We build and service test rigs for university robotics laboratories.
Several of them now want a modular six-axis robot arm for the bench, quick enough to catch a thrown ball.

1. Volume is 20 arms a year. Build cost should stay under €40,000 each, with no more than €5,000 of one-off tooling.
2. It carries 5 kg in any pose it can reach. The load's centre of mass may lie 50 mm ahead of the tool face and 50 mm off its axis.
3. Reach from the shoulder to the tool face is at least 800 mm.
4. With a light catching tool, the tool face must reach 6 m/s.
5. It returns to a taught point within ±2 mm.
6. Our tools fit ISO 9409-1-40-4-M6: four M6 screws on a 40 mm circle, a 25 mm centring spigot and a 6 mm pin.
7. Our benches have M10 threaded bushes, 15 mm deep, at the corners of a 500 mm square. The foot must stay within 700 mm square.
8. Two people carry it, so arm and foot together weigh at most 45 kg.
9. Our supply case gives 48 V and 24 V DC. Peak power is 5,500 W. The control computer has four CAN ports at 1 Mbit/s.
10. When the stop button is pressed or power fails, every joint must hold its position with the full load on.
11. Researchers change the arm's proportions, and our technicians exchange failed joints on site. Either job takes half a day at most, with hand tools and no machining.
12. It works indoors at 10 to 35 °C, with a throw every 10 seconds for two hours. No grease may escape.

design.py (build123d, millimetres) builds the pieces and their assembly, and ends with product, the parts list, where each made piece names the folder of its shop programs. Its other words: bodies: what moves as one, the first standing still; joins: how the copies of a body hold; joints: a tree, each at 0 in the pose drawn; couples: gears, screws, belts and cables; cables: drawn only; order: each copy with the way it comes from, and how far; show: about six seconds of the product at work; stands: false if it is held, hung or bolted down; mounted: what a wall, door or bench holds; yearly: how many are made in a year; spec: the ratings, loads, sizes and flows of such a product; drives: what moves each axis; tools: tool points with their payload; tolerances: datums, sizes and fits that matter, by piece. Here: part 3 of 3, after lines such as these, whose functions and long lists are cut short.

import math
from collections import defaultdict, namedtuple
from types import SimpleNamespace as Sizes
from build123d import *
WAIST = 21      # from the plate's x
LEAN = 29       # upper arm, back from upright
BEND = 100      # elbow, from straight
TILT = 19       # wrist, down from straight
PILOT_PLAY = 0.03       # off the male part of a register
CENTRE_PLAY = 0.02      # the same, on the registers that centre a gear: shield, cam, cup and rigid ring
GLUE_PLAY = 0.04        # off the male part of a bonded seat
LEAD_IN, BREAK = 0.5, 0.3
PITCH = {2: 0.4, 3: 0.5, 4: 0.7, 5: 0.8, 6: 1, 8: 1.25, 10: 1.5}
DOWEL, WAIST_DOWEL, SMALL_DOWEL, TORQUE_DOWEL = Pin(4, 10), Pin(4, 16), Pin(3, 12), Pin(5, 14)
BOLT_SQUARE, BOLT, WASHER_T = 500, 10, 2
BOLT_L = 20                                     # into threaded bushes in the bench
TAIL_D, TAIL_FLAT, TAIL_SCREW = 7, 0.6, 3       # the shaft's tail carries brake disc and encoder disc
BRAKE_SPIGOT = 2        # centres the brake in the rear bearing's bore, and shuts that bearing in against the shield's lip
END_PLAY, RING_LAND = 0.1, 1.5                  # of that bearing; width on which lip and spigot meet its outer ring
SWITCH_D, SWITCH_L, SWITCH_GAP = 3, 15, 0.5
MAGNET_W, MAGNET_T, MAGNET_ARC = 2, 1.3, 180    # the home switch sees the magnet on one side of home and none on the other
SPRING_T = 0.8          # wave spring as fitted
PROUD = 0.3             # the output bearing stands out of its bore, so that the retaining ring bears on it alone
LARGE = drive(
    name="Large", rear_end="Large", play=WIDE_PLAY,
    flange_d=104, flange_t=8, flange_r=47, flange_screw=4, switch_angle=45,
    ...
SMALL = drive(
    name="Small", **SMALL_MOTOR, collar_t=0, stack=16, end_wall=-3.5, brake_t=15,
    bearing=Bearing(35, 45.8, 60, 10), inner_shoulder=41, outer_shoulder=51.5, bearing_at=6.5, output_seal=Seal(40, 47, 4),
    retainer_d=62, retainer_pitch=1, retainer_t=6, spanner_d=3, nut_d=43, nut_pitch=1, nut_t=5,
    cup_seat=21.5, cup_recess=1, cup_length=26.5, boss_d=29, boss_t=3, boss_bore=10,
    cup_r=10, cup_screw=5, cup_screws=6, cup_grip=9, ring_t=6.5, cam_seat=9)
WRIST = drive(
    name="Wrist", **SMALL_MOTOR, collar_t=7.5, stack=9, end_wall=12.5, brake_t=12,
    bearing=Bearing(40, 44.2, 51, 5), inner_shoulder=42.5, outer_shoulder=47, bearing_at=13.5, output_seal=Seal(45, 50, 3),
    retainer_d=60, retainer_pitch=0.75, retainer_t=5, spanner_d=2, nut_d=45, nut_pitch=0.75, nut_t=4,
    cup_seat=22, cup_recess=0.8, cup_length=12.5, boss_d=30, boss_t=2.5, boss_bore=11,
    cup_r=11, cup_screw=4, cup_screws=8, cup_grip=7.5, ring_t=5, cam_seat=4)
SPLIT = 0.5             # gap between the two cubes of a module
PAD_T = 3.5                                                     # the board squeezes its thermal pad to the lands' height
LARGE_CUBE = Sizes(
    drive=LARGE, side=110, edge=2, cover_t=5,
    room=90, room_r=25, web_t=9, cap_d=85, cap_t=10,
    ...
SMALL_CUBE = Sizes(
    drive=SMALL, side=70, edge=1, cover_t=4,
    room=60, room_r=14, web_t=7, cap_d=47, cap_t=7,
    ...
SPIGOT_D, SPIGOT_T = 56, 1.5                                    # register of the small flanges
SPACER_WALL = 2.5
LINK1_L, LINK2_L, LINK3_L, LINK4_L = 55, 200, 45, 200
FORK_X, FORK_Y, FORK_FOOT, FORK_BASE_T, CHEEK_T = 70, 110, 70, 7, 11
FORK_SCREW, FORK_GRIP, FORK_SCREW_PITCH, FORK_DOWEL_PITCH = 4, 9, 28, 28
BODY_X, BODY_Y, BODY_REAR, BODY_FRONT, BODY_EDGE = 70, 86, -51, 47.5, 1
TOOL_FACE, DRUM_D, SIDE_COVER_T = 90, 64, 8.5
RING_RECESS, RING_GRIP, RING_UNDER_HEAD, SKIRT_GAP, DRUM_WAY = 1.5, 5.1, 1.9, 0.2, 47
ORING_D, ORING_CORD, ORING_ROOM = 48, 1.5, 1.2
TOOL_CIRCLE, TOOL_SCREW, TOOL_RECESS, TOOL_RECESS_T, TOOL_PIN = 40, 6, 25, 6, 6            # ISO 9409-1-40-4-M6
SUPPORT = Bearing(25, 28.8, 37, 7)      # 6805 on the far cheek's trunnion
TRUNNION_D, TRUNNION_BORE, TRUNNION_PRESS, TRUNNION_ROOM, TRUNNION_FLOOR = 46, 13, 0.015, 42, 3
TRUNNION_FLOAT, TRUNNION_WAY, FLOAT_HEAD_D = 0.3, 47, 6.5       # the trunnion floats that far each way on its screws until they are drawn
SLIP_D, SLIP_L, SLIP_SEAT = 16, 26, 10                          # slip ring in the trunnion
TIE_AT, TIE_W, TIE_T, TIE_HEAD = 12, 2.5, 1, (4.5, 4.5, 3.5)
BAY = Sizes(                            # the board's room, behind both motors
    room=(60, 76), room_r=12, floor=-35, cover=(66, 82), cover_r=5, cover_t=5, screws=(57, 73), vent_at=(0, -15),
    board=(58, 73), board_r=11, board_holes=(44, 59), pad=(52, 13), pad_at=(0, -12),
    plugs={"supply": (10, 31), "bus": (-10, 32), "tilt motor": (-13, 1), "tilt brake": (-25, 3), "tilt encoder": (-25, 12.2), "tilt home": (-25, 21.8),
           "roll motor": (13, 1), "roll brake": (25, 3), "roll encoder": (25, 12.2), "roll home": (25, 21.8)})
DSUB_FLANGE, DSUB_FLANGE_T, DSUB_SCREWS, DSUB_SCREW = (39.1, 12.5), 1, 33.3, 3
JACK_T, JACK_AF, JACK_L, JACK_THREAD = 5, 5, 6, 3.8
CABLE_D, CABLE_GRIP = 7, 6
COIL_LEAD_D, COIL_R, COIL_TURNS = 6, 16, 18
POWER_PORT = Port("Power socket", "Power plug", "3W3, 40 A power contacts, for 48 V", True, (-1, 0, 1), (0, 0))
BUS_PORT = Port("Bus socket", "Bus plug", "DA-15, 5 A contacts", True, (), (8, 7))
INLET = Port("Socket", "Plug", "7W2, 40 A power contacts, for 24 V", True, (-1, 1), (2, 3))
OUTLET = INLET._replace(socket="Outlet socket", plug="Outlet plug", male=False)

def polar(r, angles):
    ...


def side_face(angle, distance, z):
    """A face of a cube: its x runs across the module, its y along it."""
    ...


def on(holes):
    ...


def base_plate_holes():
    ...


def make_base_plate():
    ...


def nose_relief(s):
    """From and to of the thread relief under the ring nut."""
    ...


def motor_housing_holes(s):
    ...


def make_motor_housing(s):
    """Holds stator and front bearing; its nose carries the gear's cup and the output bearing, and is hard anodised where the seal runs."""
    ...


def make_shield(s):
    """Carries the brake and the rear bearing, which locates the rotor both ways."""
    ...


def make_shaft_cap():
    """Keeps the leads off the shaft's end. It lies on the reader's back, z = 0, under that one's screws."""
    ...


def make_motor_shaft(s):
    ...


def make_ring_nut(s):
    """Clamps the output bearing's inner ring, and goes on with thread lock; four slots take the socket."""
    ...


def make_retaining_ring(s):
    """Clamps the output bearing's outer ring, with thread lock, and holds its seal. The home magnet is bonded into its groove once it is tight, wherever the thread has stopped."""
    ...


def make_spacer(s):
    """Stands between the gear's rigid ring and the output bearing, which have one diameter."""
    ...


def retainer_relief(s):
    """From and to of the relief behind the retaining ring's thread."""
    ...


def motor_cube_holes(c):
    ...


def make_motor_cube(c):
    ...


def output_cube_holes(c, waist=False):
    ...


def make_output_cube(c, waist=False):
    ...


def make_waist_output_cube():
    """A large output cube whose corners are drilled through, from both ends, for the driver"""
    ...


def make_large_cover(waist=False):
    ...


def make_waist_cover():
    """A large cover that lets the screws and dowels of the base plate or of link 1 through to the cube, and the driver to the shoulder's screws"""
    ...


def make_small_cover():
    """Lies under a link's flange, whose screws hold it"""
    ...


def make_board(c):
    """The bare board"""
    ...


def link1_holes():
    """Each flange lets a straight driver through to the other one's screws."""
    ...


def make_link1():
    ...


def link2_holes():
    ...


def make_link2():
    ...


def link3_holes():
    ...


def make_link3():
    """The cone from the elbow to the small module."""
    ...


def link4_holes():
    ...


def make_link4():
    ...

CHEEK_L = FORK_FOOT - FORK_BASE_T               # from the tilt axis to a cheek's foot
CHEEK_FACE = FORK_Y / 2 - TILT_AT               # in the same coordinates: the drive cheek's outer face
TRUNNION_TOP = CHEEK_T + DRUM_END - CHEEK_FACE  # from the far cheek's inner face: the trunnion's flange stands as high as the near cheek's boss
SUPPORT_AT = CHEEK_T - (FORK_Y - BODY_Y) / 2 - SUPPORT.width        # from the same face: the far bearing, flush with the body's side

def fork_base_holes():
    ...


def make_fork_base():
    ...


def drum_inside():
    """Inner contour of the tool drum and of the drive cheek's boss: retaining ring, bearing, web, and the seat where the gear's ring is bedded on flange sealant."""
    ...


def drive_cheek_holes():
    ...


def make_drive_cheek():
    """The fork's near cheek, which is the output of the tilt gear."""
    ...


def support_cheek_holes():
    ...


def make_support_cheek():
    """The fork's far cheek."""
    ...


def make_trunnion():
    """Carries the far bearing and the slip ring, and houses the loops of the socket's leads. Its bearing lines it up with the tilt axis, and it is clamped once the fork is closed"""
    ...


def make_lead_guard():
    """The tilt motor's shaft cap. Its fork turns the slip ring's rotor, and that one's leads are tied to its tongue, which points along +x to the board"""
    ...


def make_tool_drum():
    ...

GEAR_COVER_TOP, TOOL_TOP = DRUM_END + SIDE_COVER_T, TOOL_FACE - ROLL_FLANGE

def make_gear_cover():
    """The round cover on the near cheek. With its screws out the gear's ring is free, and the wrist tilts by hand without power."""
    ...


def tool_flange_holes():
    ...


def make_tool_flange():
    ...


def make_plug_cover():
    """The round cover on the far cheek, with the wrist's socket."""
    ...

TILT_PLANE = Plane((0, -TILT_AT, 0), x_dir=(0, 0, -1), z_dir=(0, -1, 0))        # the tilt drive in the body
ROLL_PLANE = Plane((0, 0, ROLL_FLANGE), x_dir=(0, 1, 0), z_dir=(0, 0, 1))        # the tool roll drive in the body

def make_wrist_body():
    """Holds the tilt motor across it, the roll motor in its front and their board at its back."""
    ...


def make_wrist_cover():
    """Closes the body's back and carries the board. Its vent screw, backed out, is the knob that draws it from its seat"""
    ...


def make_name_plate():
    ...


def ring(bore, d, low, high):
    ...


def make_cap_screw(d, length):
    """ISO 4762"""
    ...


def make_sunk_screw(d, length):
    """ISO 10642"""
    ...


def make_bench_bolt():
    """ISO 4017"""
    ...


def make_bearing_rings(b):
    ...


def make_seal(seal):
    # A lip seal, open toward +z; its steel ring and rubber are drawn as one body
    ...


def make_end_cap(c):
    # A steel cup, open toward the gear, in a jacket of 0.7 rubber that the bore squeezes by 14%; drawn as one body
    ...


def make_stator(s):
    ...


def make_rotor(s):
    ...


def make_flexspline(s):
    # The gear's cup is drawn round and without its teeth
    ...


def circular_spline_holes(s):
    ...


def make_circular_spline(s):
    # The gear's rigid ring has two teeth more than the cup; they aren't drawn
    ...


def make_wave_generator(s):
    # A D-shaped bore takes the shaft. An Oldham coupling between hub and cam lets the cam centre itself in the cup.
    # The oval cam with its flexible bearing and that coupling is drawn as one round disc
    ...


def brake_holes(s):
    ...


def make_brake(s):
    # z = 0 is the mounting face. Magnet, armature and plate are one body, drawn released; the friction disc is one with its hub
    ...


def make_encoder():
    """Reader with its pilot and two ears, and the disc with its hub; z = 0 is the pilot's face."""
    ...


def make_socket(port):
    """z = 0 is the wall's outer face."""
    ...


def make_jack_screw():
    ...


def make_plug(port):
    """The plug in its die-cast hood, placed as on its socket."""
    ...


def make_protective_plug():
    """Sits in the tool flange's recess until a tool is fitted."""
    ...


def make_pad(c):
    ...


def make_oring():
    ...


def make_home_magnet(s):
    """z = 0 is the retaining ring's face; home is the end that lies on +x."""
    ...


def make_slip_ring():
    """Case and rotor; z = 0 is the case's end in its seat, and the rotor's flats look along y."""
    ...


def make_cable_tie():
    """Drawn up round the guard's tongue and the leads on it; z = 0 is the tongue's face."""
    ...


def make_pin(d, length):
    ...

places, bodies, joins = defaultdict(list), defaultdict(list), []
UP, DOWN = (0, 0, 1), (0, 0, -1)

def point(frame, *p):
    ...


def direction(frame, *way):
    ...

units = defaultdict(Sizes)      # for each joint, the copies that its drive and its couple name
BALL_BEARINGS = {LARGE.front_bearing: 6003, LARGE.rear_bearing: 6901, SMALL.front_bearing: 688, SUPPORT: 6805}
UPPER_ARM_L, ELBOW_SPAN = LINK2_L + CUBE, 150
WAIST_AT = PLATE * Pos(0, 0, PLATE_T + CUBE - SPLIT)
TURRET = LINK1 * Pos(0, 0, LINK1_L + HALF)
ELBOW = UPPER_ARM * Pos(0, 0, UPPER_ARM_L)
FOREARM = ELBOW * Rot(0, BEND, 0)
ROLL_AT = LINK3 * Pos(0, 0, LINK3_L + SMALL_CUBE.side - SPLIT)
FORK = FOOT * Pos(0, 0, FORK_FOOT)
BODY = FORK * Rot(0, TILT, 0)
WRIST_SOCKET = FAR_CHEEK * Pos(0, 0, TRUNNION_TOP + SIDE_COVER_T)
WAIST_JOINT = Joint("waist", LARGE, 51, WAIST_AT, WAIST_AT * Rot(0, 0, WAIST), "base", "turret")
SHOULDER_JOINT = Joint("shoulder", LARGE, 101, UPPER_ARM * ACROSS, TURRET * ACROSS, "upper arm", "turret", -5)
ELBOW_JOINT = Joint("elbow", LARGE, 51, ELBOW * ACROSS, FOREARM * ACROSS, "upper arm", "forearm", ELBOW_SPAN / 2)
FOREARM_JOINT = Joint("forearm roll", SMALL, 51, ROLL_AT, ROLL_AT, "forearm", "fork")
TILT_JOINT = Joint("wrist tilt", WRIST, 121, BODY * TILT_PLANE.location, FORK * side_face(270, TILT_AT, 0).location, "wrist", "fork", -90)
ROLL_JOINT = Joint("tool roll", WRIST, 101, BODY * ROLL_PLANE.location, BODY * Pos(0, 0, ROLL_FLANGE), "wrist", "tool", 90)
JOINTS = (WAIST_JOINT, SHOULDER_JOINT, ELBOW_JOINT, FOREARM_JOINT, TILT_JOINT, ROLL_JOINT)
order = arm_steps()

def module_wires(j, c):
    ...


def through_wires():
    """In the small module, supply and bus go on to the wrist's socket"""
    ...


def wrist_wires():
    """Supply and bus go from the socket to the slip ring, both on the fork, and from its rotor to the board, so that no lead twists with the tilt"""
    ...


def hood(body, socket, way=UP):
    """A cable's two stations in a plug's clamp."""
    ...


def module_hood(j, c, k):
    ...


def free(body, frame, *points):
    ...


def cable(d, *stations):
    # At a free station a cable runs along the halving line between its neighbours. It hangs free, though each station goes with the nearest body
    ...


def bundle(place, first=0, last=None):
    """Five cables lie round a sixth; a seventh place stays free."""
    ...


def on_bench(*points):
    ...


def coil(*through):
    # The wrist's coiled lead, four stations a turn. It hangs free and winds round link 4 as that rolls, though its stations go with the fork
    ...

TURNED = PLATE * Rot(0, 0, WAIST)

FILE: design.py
# Rails, from the supply case:
#   48 V, 30 A, one converter for each of waist, shoulder and elbow: its power cable (2 x 4 mm2 and the screen), the module's upper socket, XT30 on the board, three half bridges.
#     These give the motor 20 A rated and 40 A peak. At the axes' full speed, 4000 rpm, it makes 36 V, and needs 44 V at peak current of the 45.6 V that the bridges give.
#   24 V, 45 A, by the forearm's cable (2 x 2.5 mm2): axis 4 (7 A rated, 15 A peak) and, by jumpers, the coiled lead (2 x 1.5 mm2) and the slip ring, axes 5 (4.5 and 14 A) and 6 (2.5 and 4 A).
#     That cable's fuse is a slow one of 16 A, which the thinnest of these wires bears; the peaks last under a second.
#   Release, 48 V in each bus cable and 24 V in the forearm's cable and the coiled lead, 1 A: it alone feeds the brakes and the gate drivers, and has no way to the motors' rail.
#   Logic, 24 V, 1 A, in the same cables: each board makes 3.3 V of it for its controller, its encoders with their commutation tracks, and its home switches.
#   CAN at 1 Mbit/s: a bus cable each for waist, shoulder and elbow; axes 4 to 6 share a pair in the forearm's cable and the coiled lead. No fan.
# The stop button's relay cuts the motors' rails and, by contacts of their own, the release lines: the bridges go off and the brakes close, however fast the motors turn.
#   Each coil empties into a suppressor, within half its time constant. The brakes then take the arm's energy, and a motor that runs out stays under its rail's voltage. The logic stays on, so no axis loses its count.
# The mains, that relay, a fuse for each line and the resistors that take the energy of ordinary braking belong to the supply case
cables = [
    cable(CABLE_D, *module_hood(WAIST_JOINT, LARGE_CUBE, 0), *on_bench((-180, 35, 50), (-250, 58, 55), (-290, 115, 55), (-320, 180, 52), (-380, 180, 50)), *bundle(0)),
    cable(CABLE_D, *module_hood(WAIST_JOINT, LARGE_CUBE, 1), *on_bench((-200, -30, 32), (-312, 20, 38), (-360, 90, 30), (-415, 110, 28), (-450, -20, 24), (-425, -190, 8), (-432, -290, 14), (-460, -390, 30),
                                                                       (-470, -455, 24), (-440, -490, -5))),
    cable(CABLE_D, *module_hood(SHOULDER_JOINT, LARGE_CUBE, 0), *free("base", TURNED, (-130, 150, 200), (-150, 215, 70), (-200, 300, 45)), *on_bench((-372, 205, 55)), *bundle(3)),
    cable(CABLE_D, *module_hood(SHOULDER_JOINT, LARGE_CUBE, 1), *free("base", TURNED, (-125, 170, 200), (-140, 235, 75), (-195, 320, 55)),
          *on_bench((-395, 200, 55), (-440, 108, 66), (-472, -28, 68), (-483, -165, 68), (-492, -285, 92), (-505, -360, 102), (-505, -425, 86)), *bundle(2, 6)),
    cable(CABLE_D, *module_hood(ELBOW_JOINT, LARGE_CUBE, 0), *free("upper arm", TURNED, (-270, 105, 515)), *free("base", TURNED, (-277, 110, 307), (-234, 170, 116), (-215, 235, 35)),
          *on_bench((-350, 185, 32), (-405, 120, 38), (-438, 0, 32), (-445, -105, 14), (-458, -205, 32)), *bundle(5, 3)),
    cable(CABLE_D, *module_hood(ELBOW_JOINT, LARGE_CUBE, 1), *free("upper arm", TURNED, (-255, 140, 505)), *free("base", TURNED, (-222, 160, 288), (-181, 200, 148), (-180, 270, 35)),
          *on_bench((-365, 210, 35)), *bundle(1)),
    cable(CABLE_D, *module_hood(FOREARM_JOINT, SMALL_CUBE, 1), *free("forearm", FOREARM, (-112, 5, 102), (-130, 15, 70), (-121, 35, 18), (-87, 60, -37)),
          *free("upper arm", TURNED, (-255, 80, 590)), *free("base", TURNED, (-286, 85, 428), (-414, 60, 230), (-327, 30, 114)),
          *on_bench((-280, -85, 42), (-265, -130, 20), (-305, -207, 11), (-390, -285, 31)), *bundle(4, 4)),
    cable(COIL_LEAD_D, *module_hood(FOREARM_JOINT, SMALL_CUBE, 0), *free("forearm", FOREARM, (-103, 3, 148), (-102, 15, 185)), *coil((-68, 58, 208), (-42, 62, 250), (-22, 68, 300), (-22, 85, 400)),
          *free("fork", FORK, (-25, 125, -85), (-10, 142, -45), (-3, 135, -10)), *hood("fork", WRIST_SOCKET, DOWN)),
    *[lead for j in JOINTS[:3] for lead in module_wires(j, LARGE_CUBE)], *module_wires(FOREARM_JOINT, SMALL_CUBE), *through_wires(), *wrist_wires()]

# ================================================================ pieces
BLUE, BRIGHT_BLUE, DARK_BLUE, GOLD = "#0b4f8f anodised aluminium", "#0a6fcb anodised aluminium", "#132c78 anodised aluminium", "#d2a53c anodised aluminium"
ALUMINIUM, STRONG_ALUMINIUM, SHAFT_STEEL = "aluminium 6061-T6", "aluminium 7075-T6", "alloy steel 42CrMo4"
pieces, makers = {}, {}


def made(name, material, finish, make, *given, **more):
    pieces[name] = {"folder": name.lower().replace(" ", "_"), "material": material, "finish": finish, **more}
    makers[name] = lambda: make(*given)


def bought(name, sold_as, make, **more):
    pieces[name], makers[name] = {"bought": sold_as, **more}, make


def fine_thread(male, d, pitch, low, high):
    return {"male": male, "d": d, "pitch": pitch, "from": [0, 0, low], "to": [0, 0, high]}


def tapped_threads(sets):
    return [{"male": False, "d": h.d, "pitch": PITCH[h.d], "from": point(at, 0, 0, 0), "to": point(at, 0, 0, -h.depth)} for h in sets if h.kind == "tapped" for at in on(h)]


def retainer_thread(s, mouth):
    return [fine_thread(False, s.retainer_d, s.retainer_pitch, mouth, retainer_relief(s)[0])]


made("Base plate", "mild steel S235", "blackened steel", make_base_plate)
for number, make in enumerate((make_link1, make_link2, make_link3, make_link4), 1):
    made(f"Link {number}", ALUMINIUM, GOLD, make)
for c, make_cover in ((LARGE_CUBE, make_large_cover), (SMALL_CUBE, make_small_cover)):
    n = c.drive.name
    made(f"{n} motor cube", ALUMINIUM, BLUE, make_motor_cube, c)
    made(f"{n} output cube", ALUMINIUM, BLUE, make_output_cube, c, threads=retainer_thread(c.drive, SPLIT))
    made(f"{n} cover", ALUMINIUM, BLUE, make_cover)
    made(f"{n} spacer", ALUMINIUM, "aluminium", make_spacer, c.drive)
    made(f"{n} bearing shield", ALUMINIUM, "aluminium", make_shield, c.drive)
    bought(f"{n} end cap", f"sealing cap VK {c.cap_d} x {c.cap_t}, NBR on steel", lambda c=c: make_end_cap(c), finish="black rubber", material="rubber NBR", grams=round(c.cap_d ** 2 / 200))
made("Waist output cube", ALUMINIUM, BLUE, make_waist_output_cube, threads=retainer_thread(LARGE, SPLIT))
made("Waist cover", ALUMINIUM, BLUE, make_waist_cover)
made("Shaft cap", "PA12", "black plastic", make_shaft_cap)
made("Lead guard", "PA12", "black plastic", make_lead_guard)
for n, c in (("Large", LARGE_CUBE), ("Small", SMALL_CUBE), ("Wrist", BAY)):
    made(f"{n} drive board", "FR4", "green plastic", make_board, c)
    bought(f"{n} thermal pad", f"self-adhesive thermal pad {c.pad[0]} x {c.pad[1]} x {PAD_T}, 6 W/mK", lambda c=c: make_pad(c), finish="grey rubber", material="silicone")
drum_thread = retainer_thread(WRIST, drum_inside()[0][1])
made("Fork base", ALUMINIUM, BRIGHT_BLUE, make_fork_base)
made("Drive cheek", ALUMINIUM, BRIGHT_BLUE, make_drive_cheek, threads=drum_thread)
made("Support cheek", ALUMINIUM, BRIGHT_BLUE, make_support_cheek)
made("Trunnion", ALUMINIUM, BRIGHT_BLUE, make_trunnion)
made("Gear cover", ALUMINIUM, BRIGHT_BLUE, make_gear_cover)
made("Plug cover", ALUMINIUM, BRIGHT_BLUE, make_plug_cover)
made("Wrist body", ALUMINIUM, BRIGHT_BLUE, make_wrist_body)
made("Wrist cover", ALUMINIUM, BRIGHT_BLUE, make_wrist_cover)
made("Tool drum", ALUMINIUM, DARK_BLUE, make_tool_drum, threads=drum_thread)
made("Tool flange", STRONG_ALUMINIUM, DARK_BLUE, make_tool_flange)
made("Name plate", "aluminium 5052-H32", "aluminium", make_name_plate)

# motor's rating; grams of stator, rotor, output bearing; gear's type and size; grams of cup, ring, wave generator
CATALOGUE = {"Large": ("48 V, 8.9 V per 1000 rpm, 1.7 N m rated at 20 A, 4.7 N m peak", 480, 190, 350, "CSG-32", (140, 260, 330)),
             "Small": ("24 V, 0.3 N m rated, 0.8 N m peak", 75, 30, 130, "CSG-17", (30, 65, 55)),
             "Wrist": ("24 V, 0.15 N m rated at 4.5 A, 0.45 N m peak at 14 A", 45, 18, 27, "CSD-17", (18, 48, 34))}
for s in (LARGE, SMALL, WRIST):
    n, b, (rating, stator_g, rotor_g, bearing_g, gear, gear_g) = s.name, s.bearing, CATALOGUE[s.name]
    made(f"{n} motor housing", STRONG_ALUMINIUM, "grey anodised aluminium", make_motor_housing, s, threads=[fine_thread(True, b.bore, s.nut_pitch, nose_relief(s)[1], s.tip)])
    made(f"{n} motor shaft", SHAFT_STEEL, "steel", make_motor_shaft, s)
    made(f"{n} ring nut", STRONG_ALUMINIUM, "black anodised aluminium", make_ring_nut, s, threads=[fine_thread(False, b.bore, s.nut_pitch, 0, s.nut_t)])
    made(f"{n} retaining ring", STRONG_ALUMINIUM, "black anodised aluminium", make_retaining_ring, s, threads=[fine_thread(True, s.retainer_d, s.retainer_pitch, 0, s.retainer_t)])
    motor = f"frameless brushless motor {s.stator_d} x {s.stack}, {rating}"
    bought(f"{n} stator", motor, lambda s=s: make_stator(s), finish="copper", material="steel", grams=stator_g)
    bought(f"{n} rotor", motor, lambda s=s: make_rotor(s), finish="steel", material="steel", grams=rotor_g)
    for k, part in enumerate(("inner", "outer")):
        bought(f"{n} output bearing {part} ring", f"crossed roller bearing {b.bore} x {b.d} x {b.width}", lambda b=b, k=k: make_bearing_rings(b)[k],
               finish="steel", material="bearing steel 100Cr6", grams=round(bearing_g * (0.4, 0.6)[k]))
    bought(f"{n} output seal", "lip seal {} x {} x {}, NBR".format(*s.output_seal), lambda s=s: make_seal(s.output_seal), finish="black rubber", material="rubber NBR")
    for ratio in sorted({j.ratio - 1 for j in JOINTS if j.s is s}):
        sold_as = f"strain wave gear set {gear}-{ratio}, with an Oldham coupling; ring, boss and cam hub cut to the module maker's order"
        bought(f"{n} flexspline {ratio}", sold_as, lambda s=s: make_flexspline(s), finish="steel", material="steel", grams=gear_g[0])
        bought(f"{n} circular spline {ratio}", sold_as, lambda s=s: make_circular_spline(s), finish="steel", material="steel", grams=gear_g[1], threads=tapped_threads(circular_spline_holes(s)))
        bought(f"{n} wave generator {ratio}", sold_as, lambda s=s: make_wave_generator(s), finish="steel", material="steel", grams=gear_g[2])

for s, rating, grams in ((LARGE, "48 V 11 W, 2.5 N m", 270), (SMALL, "24 V 6 W, 0.4 N m", 65), (WRIST, "24 V 4 W, 0.2 N m", 50)):
    n, sold_as = s.name, f"spring-applied brake {s.brake_d} x {s.brake_t}, {rating}, with a spigot and a register for the encoder"
    bought(f"{n} brake", sold_as, lambda s=s: make_brake(s)[0], finish="blackened steel", material="steel", grams=grams, threads=tapped_threads(brake_holes(s)))
    bought(f"{n} brake disc", sold_as, lambda s=s: make_brake(s)[1], finish="steel", material="steel", grams=round(grams / 8))
for s, spring in ((LARGE, "2.5 mm free, 200 N"), (SMALL, "nested, 3 turns of 0.2 strip with 3 waves, 1.8 mm free, 64 N")):
    n, b = s.name, s.front_bearing
    bought(f"{n} home magnet", f"bonded NdFeB magnet strip {MAGNET_W} x {MAGNET_T}, half ring of {2 * s.flange_r:g}", lambda s=s: make_home_magnet(s), finish="blackened steel", material="steel", grams=round(s.flange_r / 20))
    bought(f"{n} shaft seal", "lip seal {} x {} x {}, NBR".format(*s.shaft_seal), lambda s=s: make_seal(s.shaft_seal), finish="black rubber", material="rubber NBR")
    bought(f"{n} lead sleeve", f"silicone grommet sleeve {s.lead_bore:.0f} x {s.lead_hole}", lambda s=s: ring(s.lead_bore, s.lead_hole - GLUE_PLAY, 0, s.shield_t), finish="black rubber", material="silicone")
    # The washer preloads the rotor's bearings with more than the wave generator's thrust; it is drawn flat, at its fitted height
    bought(f"{n} wave spring", f"wave spring washer for a {b.d} mm bearing, {spring} at {SPRING_T} mm", lambda b=b: ring(0.8 * b.d, b.d - 0.3, 0, SPRING_T), finish="blackened steel", material="spring steel")
for b, number in BALL_BEARINGS.items():
    for k, part in enumerate(("inner", "outer")):
        bought(f"Bearing {number} {part} ring", f"BEARING {number}", lambda b=b, k=k: make_bearing_rings(b)[k])
for k, part in enumerate(("reader", "disc")):
    bought(f"Encoder {part}", "incremental encoder kit 22 mm with a centring pilot, 3.3 V, 500 lines with index and commutation tracks U, V, W", lambda k=k: make_encoder()[k], finish=("black plastic", "aluminium")[k], material=("PBT-GF30", ALUMINIUM)[k], grams=(3, 1)[k])
bought("Home switch", f"Hall sensor {SWITCH_D} x {SWITCH_L}, smooth barrel, 3.3 V", lambda: make_pin(SWITCH_D, SWITCH_L), finish="stainless steel", material="stainless steel 304", grams=1)
for k, name in enumerate(("Slip ring", "Slip ring rotor")):
    bought(name, f"capsule slip ring {SLIP_D} x {SLIP_L} with driving flats, 24 circuits of 2 A: nine for each supply lead, six for signals", lambda k=k: make_slip_ring()[k],
           finish="black plastic", material="PBT-GF30", grams=(11, 4)[k])
bought("Cable tie", f"cable tie {TIE_W} x 100", make_cable_tie, finish="white plastic", material="PA6")
bought("Gear O-ring", f"ORING {ORING_D - 2 * ORING_CORD:g}x{ORING_CORD}", make_oring)
bought("Protective plug", f"protective plug for a {TOOL_RECESS} mm bore", make_protective_plug, finish="#d8342c plastic", material="TPE", grams=2)
for port in (POWER_PORT, BUS_PORT, INLET, OUTLET):
    on_wall, on_cable = ("male", "female") if port.male else ("female", "male")
    bought(port.socket, f"D-sub socket {port.insert}, {on_wall}", lambda port=port: make_socket(port), finish="nickel", material="steel", grams=12)
    bought(port.plug, f"D-sub plug {port.insert}, {on_cable}, in a metal hood with cable clamp", lambda port=port: make_plug(port), finish="nickel", material="zinc", grams=35)
bought("Jack screw, thread lock", "D-sub jack screw M3", make_jack_screw, finish="nickel", material="brass C360", grams=1,
       threads=[fine_thread(True, DSUB_SCREW, PITCH[DSUB_SCREW], 0, -JACK_L), fine_thread(False, DSUB_SCREW, PITCH[DSUB_SCREW], JACK_T, JACK_T - JACK_THREAD)])
for name, pin in {"Dowel": DOWEL, "Waist dowel": WAIST_DOWEL, "Small dowel": SMALL_DOWEL, "Torque dowel": TORQUE_DOWEL}.items():
    bought(name, f"ISO2338 {pin.d}x{pin.length}", lambda pin=pin: make_pin(*pin))
bought("Bench bolt", f"ISO4017 M{BOLT}x{BOLT_L}", make_bench_bolt, hosted=True)
bought("Bench washer", f"ISO7089 M{BOLT}", lambda: ring(BOLT + 0.5, 2 * BOLT, 0, WASHER_T))
for name, (d, length) in {"Encoder screw, thread lock": (2, 8), "Small brake screw, thread lock": (2, 20), "Wrist brake screw, thread lock": (2, 16),
                          "Tool flange screw, thread lock": (3, 16), "Trunnion screw, thread lock": (3, 16), "Board screw, thread lock": (3, 6), "Shaft screw, thread lock": (3, 8),
                          "Small flange screw, thread lock": (3, 8), "Shield screw, thread lock": (2, 8), "Small ring screw, thread lock": (3, 12),
                          "Large brake screw, thread lock": (3, 30), "Plug screw": (3, 20), "Wrist cup screw, thread lock": (4, 10),
                          "Large flange screw, thread lock": (4, 12), "Wrist foot screw, thread lock": (4, 12), "Small link screw, thread lock": (4, 16),
                          "Large ring screw, thread lock": (4, 20), "Small cup screw, thread lock": (5, 12), "Large cam screw, thread lock": (5, 12),
                          "Link screw, thread lock": (6, 18), "Waist link screw, thread lock": (6, 22), "Large cup screw, thread lock": (8, 16)}.items():
    bought(name, f"ISO4762 M{d}x{length}", lambda d=d, length=length: make_cap_screw(d, length), finish="zinc steel")
for name, (d, length) in {"Vent screw, thread lock": (3, 6), "Cover screw, thread lock": (3, 10), "Fork screw, thread lock": (4, 16), "Corner screw, thread lock": (6, 16), "Foot screw, thread lock": (6, 25)}.items():
    bought(name, f"ISO10642 M{d}x{length}", lambda d=d, length=length: make_sunk_screw(d, length), finish="zinc steel")


def copies(name):
    piece = makers[name]()
    return [at * piece for at in places[name]]


if __name__ == "__main__":
    assembly = Compound(children=[
        *copies("Base plate"),  # Base plate
        *copies("Link 1"),  # Link 1
        *copies("Link 2"),  # Link 2
        *copies("Link 3"),  # Link 3
        *copies("Link 4"),  # Link 4
        *copies("Large motor cube"),  # Large motor cube
        *copies("Large output cube"),  # Large output cube
        *copies("Waist output cube"),  # Waist output cube
        *copies("Large cover"),  # Large cover
        *copies("Waist cover"),  # Waist cover
        *copies("Large spacer"),  # Large spacer
        *copies("Large bearing shield"),  # Large bearing shield
        *copies("Large end cap"),  # Large end cap
        *copies("Small motor cube"),  # Small motor cube
        *copies("Small output cube"),  # Small output cube
        *copies("Small cover"),  # Small cover
        *copies("Small spacer"),  # Small spacer
        *copies("Small bearing shield"),  # Small bearing shield
        *copies("Small end cap"),  # Small end cap
        *copies("Large drive board"),  # Large drive board
        *copies("Large thermal pad"),  # Large thermal pad
        *copies("Small drive board"),  # Small drive board
        *copies("Small thermal pad"),  # Small thermal pad
        *copies("Wrist drive board"),  # Wrist drive board
        *copies("Wrist thermal pad"),  # Wrist thermal pad
        *copies("Fork base"),  # Fork base
        *copies("Drive cheek"),  # Drive cheek
        *copies("Support cheek"),  # Support cheek
        *copies("Trunnion"),  # Trunnion
        *copies("Gear cover"),  # Gear cover
        *copies("Plug cover"),  # Plug cover
        *copies("Wrist body"),  # Wrist body
        *copies("Wrist cover"),  # Wrist cover
        *copies("Tool drum"),  # Tool drum
        *copies("Tool flange"),  # Tool flange
        *copies("Name plate"),  # Name plate
        *copies("Shaft cap"),  # Shaft cap
        *copies("Lead guard"),  # Lead guard
        *copies("Large motor housing"),  # Large motor housing
        *copies("Large motor shaft"),  # Large motor shaft
        *copies("Large ring nut"),  # Large ring nut
        *copies("Large retaining ring"),  # Large retaining ring
        *copies("Large stator"),  # Large stator
        *copies("Large rotor"),  # Large rotor
        *copies("Large output bearing inner ring"),  # Large output bearing inner ring
        *copies("Large output bearing outer ring"),  # Large output bearing outer ring
        *copies("Large output seal"),  # Large output seal
        *copies("Large flexspline 50"),  # Large flexspline 50
        *copies("Large circular spline 50"),  # Large circular spline 50
        *copies("Large wave generator 50"),  # Large wave generator 50
        *copies("Large flexspline 100"),  # Large flexspline 100
        *copies("Large circular spline 100"),  # Large circular spline 100
        *copies("Large wave generator 100"),  # Large wave generator 100
        *copies("Small motor housing"),  # Small motor housing
        *copies("Small motor shaft"),  # Small motor shaft
        *copies("Small ring nut"),  # Small ring nut
        *copies("Small retaining ring"),  # Small retaining ring
        *copies("Small stator"),  # Small stator
        *copies("Small rotor"),  # Small rotor
        *copies("Small output bearing inner ring"),  # Small output bearing inner ring
        *copies("Small output bearing outer ring"),  # Small output bearing outer ring
        *copies("Small output seal"),  # Small output seal
        *copies("Small flexspline 50"),  # Small flexspline 50
        *copies("Small circular spline 50"),  # Small circular spline 50
        *copies("Small wave generator 50"),  # Small wave generator 50
        *copies("Wrist motor housing"),  # Wrist motor housing
        *copies("Wrist motor shaft"),  # Wrist motor shaft
        *copies("Wrist ring nut"),  # Wrist ring nut
        *copies("Wrist retaining ring"),  # Wrist retaining ring
        *copies("Wrist stator"),  # Wrist stator
        *copies("Wrist rotor"),  # Wrist rotor
        *copies("Wrist output bearing inner ring"),  # Wrist output bearing inner ring
        *copies("Wrist output bearing outer ring"),  # Wrist output bearing outer ring
        *copies("Wrist output seal"),  # Wrist output seal
        *copies("Wrist flexspline 100"),  # Wrist flexspline 100
        *copies("Wrist circular spline 100"),  # Wrist circular spline 100
        *copies("Wrist wave generator 100"),  # Wrist wave generator 100
        *copies("Wrist flexspline 120"),  # Wrist flexspline 120
        *copies("Wrist circular spline 120"),  # Wrist circular spline 120
        *copies("Wrist wave generator 120"),  # Wrist wave generator 120
        *copies("Large brake"),  # Large brake
        *copies("Large brake disc"),  # Large brake disc
        *copies("Large shaft seal"),  # Large shaft seal
        *copies("Large lead sleeve"),  # Large lead sleeve
        *copies("Large wave spring"),  # Large wave spring
        *copies("Small brake"),  # Small brake
        *copies("Small brake disc"),  # Small brake disc
        *copies("Wrist brake"),  # Wrist brake
        *copies("Wrist brake disc"),  # Wrist brake disc
        *copies("Small shaft seal"),  # Small shaft seal
        *copies("Small lead sleeve"),  # Small lead sleeve
        *copies("Small wave spring"),  # Small wave spring
        *copies("Bearing 6003 inner ring"),  # Bearing 6003 inner ring
        *copies("Bearing 6003 outer ring"),  # Bearing 6003 outer ring
        *copies("Bearing 6901 inner ring"),  # Bearing 6901 inner ring
        *copies("Bearing 6901 outer ring"),  # Bearing 6901 outer ring
        *copies("Bearing 688 inner ring"),  # Bearing 688 inner ring
        *copies("Bearing 688 outer ring"),  # Bearing 688 outer ring
        *copies("Bearing 6805 inner ring"),  # Bearing 6805 inner ring
        *copies("Bearing 6805 outer ring"),  # Bearing 6805 outer ring
        *copies("Encoder reader"),  # Encoder reader
        *copies("Encoder disc"),  # Encoder disc
        *copies("Home switch"),  # Home switch
        *copies("Large home magnet"),  # Large home magnet
        *copies("Small home magnet"),  # Small home magnet
        *copies("Slip ring"),  # Slip ring
        *copies("Slip ring rotor"),  # Slip ring rotor
        *copies("Cable tie"),  # Cable tie
        *copies("Gear O-ring"),  # Gear O-ring
        *copies("Protective plug"),  # Protective plug
        *copies("Socket"),  # Socket
        *copies("Plug"),  # Plug
        *copies("Outlet socket"),  # Outlet socket
        *copies("Outlet plug"),  # Outlet plug
        *copies("Power socket"),  # Power socket
        *copies("Power plug"),  # Power plug
        *copies("Bus socket"),  # Bus socket
        *copies("Bus plug"),  # Bus plug
        *copies("Jack screw, thread lock"),  # Jack screw, thread lock
        *copies("Dowel"),  # Dowel
        *copies("Waist dowel"),  # Waist dowel
        *copies("Small dowel"),  # Small dowel
        *copies("Torque dowel"),  # Torque dowel
        *copies("Bench bolt"),  # Bench bolt
        *copies("Bench washer"),  # Bench washer
        *copies("Encoder screw, thread lock"),  # Encoder screw, thread lock
        *copies("Small brake screw, thread lock"),  # Small brake screw, thread lock
        *copies("Wrist brake screw, thread lock"),  # Wrist brake screw, thread lock
        *copies("Tool flange screw, thread lock"),  # Tool flange screw, thread lock
        *copies("Trunnion screw, thread lock"),  # Trunnion screw, thread lock
        *copies("Board screw, thread lock"),  # Board screw, thread lock
        *copies("Shaft screw, thread lock"),  # Shaft screw, thread lock
        *copies("Small flange screw, thread lock"),  # Small flange screw, thread lock
        *copies("Shield screw, thread lock"),  # Shield screw, thread lock
        *copies("Small ring screw, thread lock"),  # Small ring screw, thread lock
        *copies("Large brake screw, thread lock"),  # Large brake screw, thread lock
        *copies("Plug screw"),  # Plug screw
        *copies("Wrist cup screw, thread lock"),  # Wrist cup screw, thread lock
        *copies("Large flange screw, thread lock"),  # Large flange screw, thread lock
        *copies("Wrist foot screw, thread lock"),  # Wrist foot screw, thread lock
        *copies("Small link screw, thread lock"),  # Small link screw, thread lock
        *copies("Large ring screw, thread lock"),  # Large ring screw, thread lock
        *copies("Small cup screw, thread lock"),  # Small cup screw, thread lock
        *copies("Large cam screw, thread lock"),  # Large cam screw, thread lock
        *copies("Link screw, thread lock"),  # Link screw, thread lock
        *copies("Waist link screw, thread lock"),  # Waist link screw, thread lock
        *copies("Large cup screw, thread lock"),  # Large cup screw, thread lock
        *copies("Vent screw, thread lock"),  # Vent screw, thread lock
        *copies("Cover screw, thread lock"),  # Cover screw, thread lock
        *copies("Fork screw, thread lock"),  # Fork screw, thread lock
        *copies("Corner screw, thread lock"),  # Corner screw, thread lock
        *copies("Foot screw, thread lock"),  # Foot screw, thread lock
    ])

# ================================================================ product
# joint: the body it stands on, the one it moves, a point's frame and the axis in it, range from the pose, rated and peak N m, degrees a second
# The rated torques are worked out from motors and gears
AXES = {WAIST_JOINT.name: ("base", "turret", WAIST_AT, UP, (-90 - WAIST, 90 - WAIST), 67, 134, 470),
        SHOULDER_JOINT.name: ("turret", "upper arm", TURRET, (0, 1, 0), (LEAN - 40, LEAN + 50), 134, 267, 238),
        ELBOW_JOINT.name: ("upper arm", "forearm", ELBOW, (0, 1, 0), (-BEND, ELBOW_SPAN - BEND), 67, 134, 470),
        FOREARM_JOINT.name: ("forearm", "fork", ROLL_AT, UP, (-160, 160), 11, 23, 470),
        TILT_JOINT.name: ("fork", "wrist", FORK, (0, 1, 0), (-120 - TILT, 120 - TILT), 12, 35, 248),
        ROLL_JOINT.name: ("wrist", "tool", BODY, UP, (-180, 180), 5, 8, 356)}
hinges, couples, drives = [], [], []
for j in JOINTS:
    stands_on, moves, frame, axis, span, rated, peak, speed = AXES[j.name]
    way, rotor = direction(frame, *axis), j.name + " rotor"
    hinges += [{"name": j.name, "type": "hinge", "on": stands_on, "moves": moves, "at": point(frame, 0, 0, 0), "axis": way, "range": list(span)},
               {"name": rotor, "type": "hinge", "on": j.motor_body, "moves": rotor, "at": point(j.frame, 0, 0, 0), "axis": way}]
    # The cup is held and the ring is the output, so the rotor runs the way of the output cube.
    unit = units[j.name]
    ratio, member = (j.ratio, unit.ring) if j.motor_body == stands_on else (-j.ratio, unit.cup)
    couples.append({"follows": rotor, "drive": j.name, "ratio": ratio, "between": unit.cam + member, "unit": True})
    drives.append({"joint": j.name, "by": unit.motor, "rated": rated, "peak": peak, "speed": speed, "brake": True})


def spot(d, z, frame=Location()):
    return point(frame, *polar(d / 2, [SEAT_ANGLE])[0], z)


def seat(d, z, size, frame=Location(), **more):
    return {"at": spot(d, z, frame), "size": size, "ra": 0.8, **more}


def level(d, z, frame=Location()):
    """A face in a stack: the one that clamps an output bearing and sets the gap between two cubes and the depth of the gear, or the one that sets a rotor's spring."""
    return {"at": spot(d, z, frame), "place": LEVEL_BAND}


def seal_bore(d, z):
    return seat(d, z, "H8", ra=1.6)


def foot(z):
    """A cheek's foot, which sets the height of the tilt axis."""
    return {"at": [FORK_SCREW_PITCH / 4, -CHEEK_L, z], "place": FOOT_BAND}


def toleranced(name, *features, holes=(), position=None, datums=()):
    pins = [{"at": point(at, 0, 0, -h.depth / 2), "size": "H7", "position": position or PIN_POSITION} for h in holes if h.kind == "reamed" for at in on(h)]
    tolerances[name] = {"general": "ISO 2768-mK", **({"datums": [spot(*p) for p in datums]} if datums else {}), "features": [*features, *pins]}


SEAT_ANGLE, LEVEL_BAND, FOOT_BAND, PIN_POSITION = 105, 0.04, 0.05, 0.03     # no hole or slot lies at that angle
JIG_POSITION, BORE_POSITION = 0.06, 0.05                    # the base plate is reamed through a bushed jig; a cube is clocked true in the lathe's four jaws
RUN_OUT, TURNED_RUN_OUT = 0.02, 0.03                        # of seats that are cut in one chucking; of those cut after turning round, in jaws bored to the first seat
CHEEK_RUN_OUT = 0.03                                        # one chucking too, but the cheek's leg swings off centre; the cam's Oldham coupling takes it
tolerances = {}
for s, c in ((LARGE, LARGE_CUBE), (SMALL, SMALL_CUBE), (WRIST, None)):
    n, bearing, rear_bearing = s.name, s.bearing, s.rear_bearing
    output, front, rear = s.bearing_at + bearing.width / 2, s.end_wall + s.front_bearing.width / 2, s.rear_bearing_at + rear_bearing.width / 2
    toleranced(f"{n} motor housing", seat(bearing.bore, output - 1, "h6"), seat(s.front_bearing.d, front, "H6", position=TURNED_RUN_OUT), seat(s.stator_d, s.rear + 1, "H6", position=TURNED_RUN_OUT),
               seat(s.boss_d, s.cup_seat + BREAK, "H6", position=RUN_OUT), seat(s.flange_d - s.play, -s.flange_t / 2, "h7"),
               seal_bore(s.shaft_seal.d, s.cup_seat - s.shaft_seal.width / 2), seat(s.output_seal.bore, s.retainer_at + s.output_seal.width / 2, "h9", ra=0.4),
               level(s.flange_d - 3, -s.flange_t), level(bearing.bore + 1, s.bearing_at), level(s.boss_d - 1, s.cup_seat),
               level(s.front_bearing.d - 2, s.spring_floor), *([level(s.stator_d + 3, s.rear)] if c else []),
               holes=motor_housing_holes(s), datums=[(bearing.bore + 1, s.bearing_at), (bearing.bore, output - 1)])
    toleranced(f"{n} motor shaft", seat(s.front_bearing.bore, front, "js6"), seat(rear_bearing.bore, rear, "js6"), seat(s.cam_bore - CENTRE_PLAY, s.shaft_end - 1, "js6"),
               seat(s.rotor_bore - GLUE_PLAY, s.stack_front, "h7"), seat(TAIL_D - PILOT_PLAY, s.encoder_at, "h7"),
               level(s.front_bearing.bore + 1, s.end_wall), level(rear_bearing.bore + 0.7, s.rear_bearing_at + rear_bearing.width))
    toleranced(f"{n} retaining ring", seal_bore(s.output_seal.d, s.output_seal.width / 2))
    if c:
        register = (s.stator_d - CENTRE_PLAY, s.shield_t + LEAD_IN)
        toleranced(f"{n} bearing shield", seat(rear_bearing.d, rear - s.brake_at, "H6", position=RUN_OUT), seat(*register, "js6"),
                   level(rear_bearing.d + 4, 0), level(rear_bearing.d - RING_LAND, BRAKE_SPIGOT + rear_bearing.width + END_PLAY), datums=[(s.stator_d + 3, s.shield_t), register])
        toleranced(f"{n} motor cube", seat(s.flange_d, -s.flange_t / 2, "H8" if s is LARGE else "H7"), level(s.flange_d - 1, -s.flange_t), holes=motor_cube_holes(c))
        for kind in (n, "Waist") if s is LARGE else (n,):
            toleranced(f"{kind} output cube", seat(bearing.d, output, "H6", position=BORE_POSITION), seal_bore(c.cap_d, s.gear_end + c.cap_t / 2),
                       level(bearing.d + 1.5, s.bearing_at + PROUD), level(bearing.d - 1, s.gear_end), holes=output_cube_holes(c, kind == "Waist"))
        toleranced(f"{n} spacer", level(bearing.d - SPACER_WALL, s.ring_at - s.nut_at))
    else:
        for name, run_out, holes, more in (("Drive cheek", CHEEK_RUN_OUT, drive_cheek_holes(), [foot(CHEEK_FACE - CHEEK_T / 2)]), ("Tool drum", RUN_OUT, (), [])):
            toleranced(name, seat(bearing.d, output, "H6"), seat(s.ring_d, s.ring_at + RING_RECESS / 2, "H6", position=run_out), level(bearing.d + 2, s.bearing_at + PROUD),
                       level(bearing.d - 2, s.nut_at), level(s.ring_d - 1, s.ring_at), *more, holes=holes, datums=[(bearing.d - 2, s.nut_at), (bearing.d, output)])
toleranced("Wrist body", seat(SUPPORT.d, -SUPPORT.width / 2, "H7", side_face(90, BODY_Y / 2, 0).location),
           *[feature for plane in (TILT_PLANE, ROLL_PLANE) for feature in (seat(WRIST.flange_d, -1, "H7", plane.location), level(WRIST.flange_d - 1, -WRIST.flange_t, plane.location))])
toleranced("Support cheek", foot(CHEEK_T / 2), holes=support_cheek_holes(), datums=[(DRUM_D - 2, CHEEK_T), (TRUNNION_WAY, CHEEK_T / 2)])
toleranced("Trunnion", seat(SUPPORT.bore + TRUNNION_PRESS, SUPPORT_AT + SUPPORT.width / 2, "js6"), seat(SLIP_D, 0, "H8"), seat(TRUNNION_ROOM, TRUNNION_TOP - 1, "H7"))
toleranced("Plug cover", seat(TRUNNION_ROOM - PILOT_PLAY, -LEAD_IN, "h7"))
toleranced("Gear cover", seat(WRIST.ring_d, WRIST.gear_end - 1, "H7"))
toleranced("Tool flange", seat(WRIST.ring_d, WRIST.gear_end - 1, "H7"), seat(TOOL_RECESS, TOOL_TOP - TOOL_RECESS_T / 2, "H7"), holes=tool_flange_holes())
toleranced("Small cover", seat(SPIGOT_D, SPIGOT_T / 2, "H7"))
toleranced("Fork base", seat(SPIGOT_D, SPIGOT_T / 2, "H7"), holes=fork_base_holes())
toleranced("Base plate", holes=base_plate_holes(), position=JIG_POSITION)
toleranced("Link 1", holes=link1_holes())
toleranced("Link 2", holes=link2_holes())
toleranced("Link 3", seat(SPIGOT_D - PILOT_PLAY, LINK3_L + LEAD_IN, "h7"), holes=link3_holes())
toleranced("Link 4", *[seat(SPIGOT_D - PILOT_PLAY, z, "h7") for z in (-LEAD_IN, LINK4_L + LEAD_IN)], holes=link4_holes())


def pose(seconds, *angles):
    return {"move": {j.name: a for j, a in zip(JOINTS, angles)}, "seconds": seconds}


product = {
    "name": "Modular six-axis research robot arm",
    "yearly": 20,
    "pieces": pieces,
    "bodies": dict(bodies),
    "joins": joins,
    "joints": hinges,
    "couples": couples,
    "drives": drives,
    "tools": [{"on": "Tool flange-1", "at": point(BODY, 0, 0, TOOL_FACE), "payload_kg": 5}],
    "cables": cables,
    "tolerances": tolerances,
    "order": order,
    "show": [pose(1, -55, 25, -35, 45, -45, 60), pose(1.2, 20, 45, 15, -50, -80, -60), pose(1.2, -50, 50, 10, 40, -85, 90),
             pose(1, -21, 30, -45, 0, -20, 0), pose(0.9, -21, 35, -10, 70, -70, 180), pose(1, 0, 0, 0, 0, 0, 0)],
    "stands": False,
    "mounted": ["Base plate-1", *[f"Bench bolt-{k + 1}" for k in range(4)]],
    "spec": {"grams": 25500 + 17000, "volts": 48, "watts": 5500},       # the arm and its steel plate; peak power
}
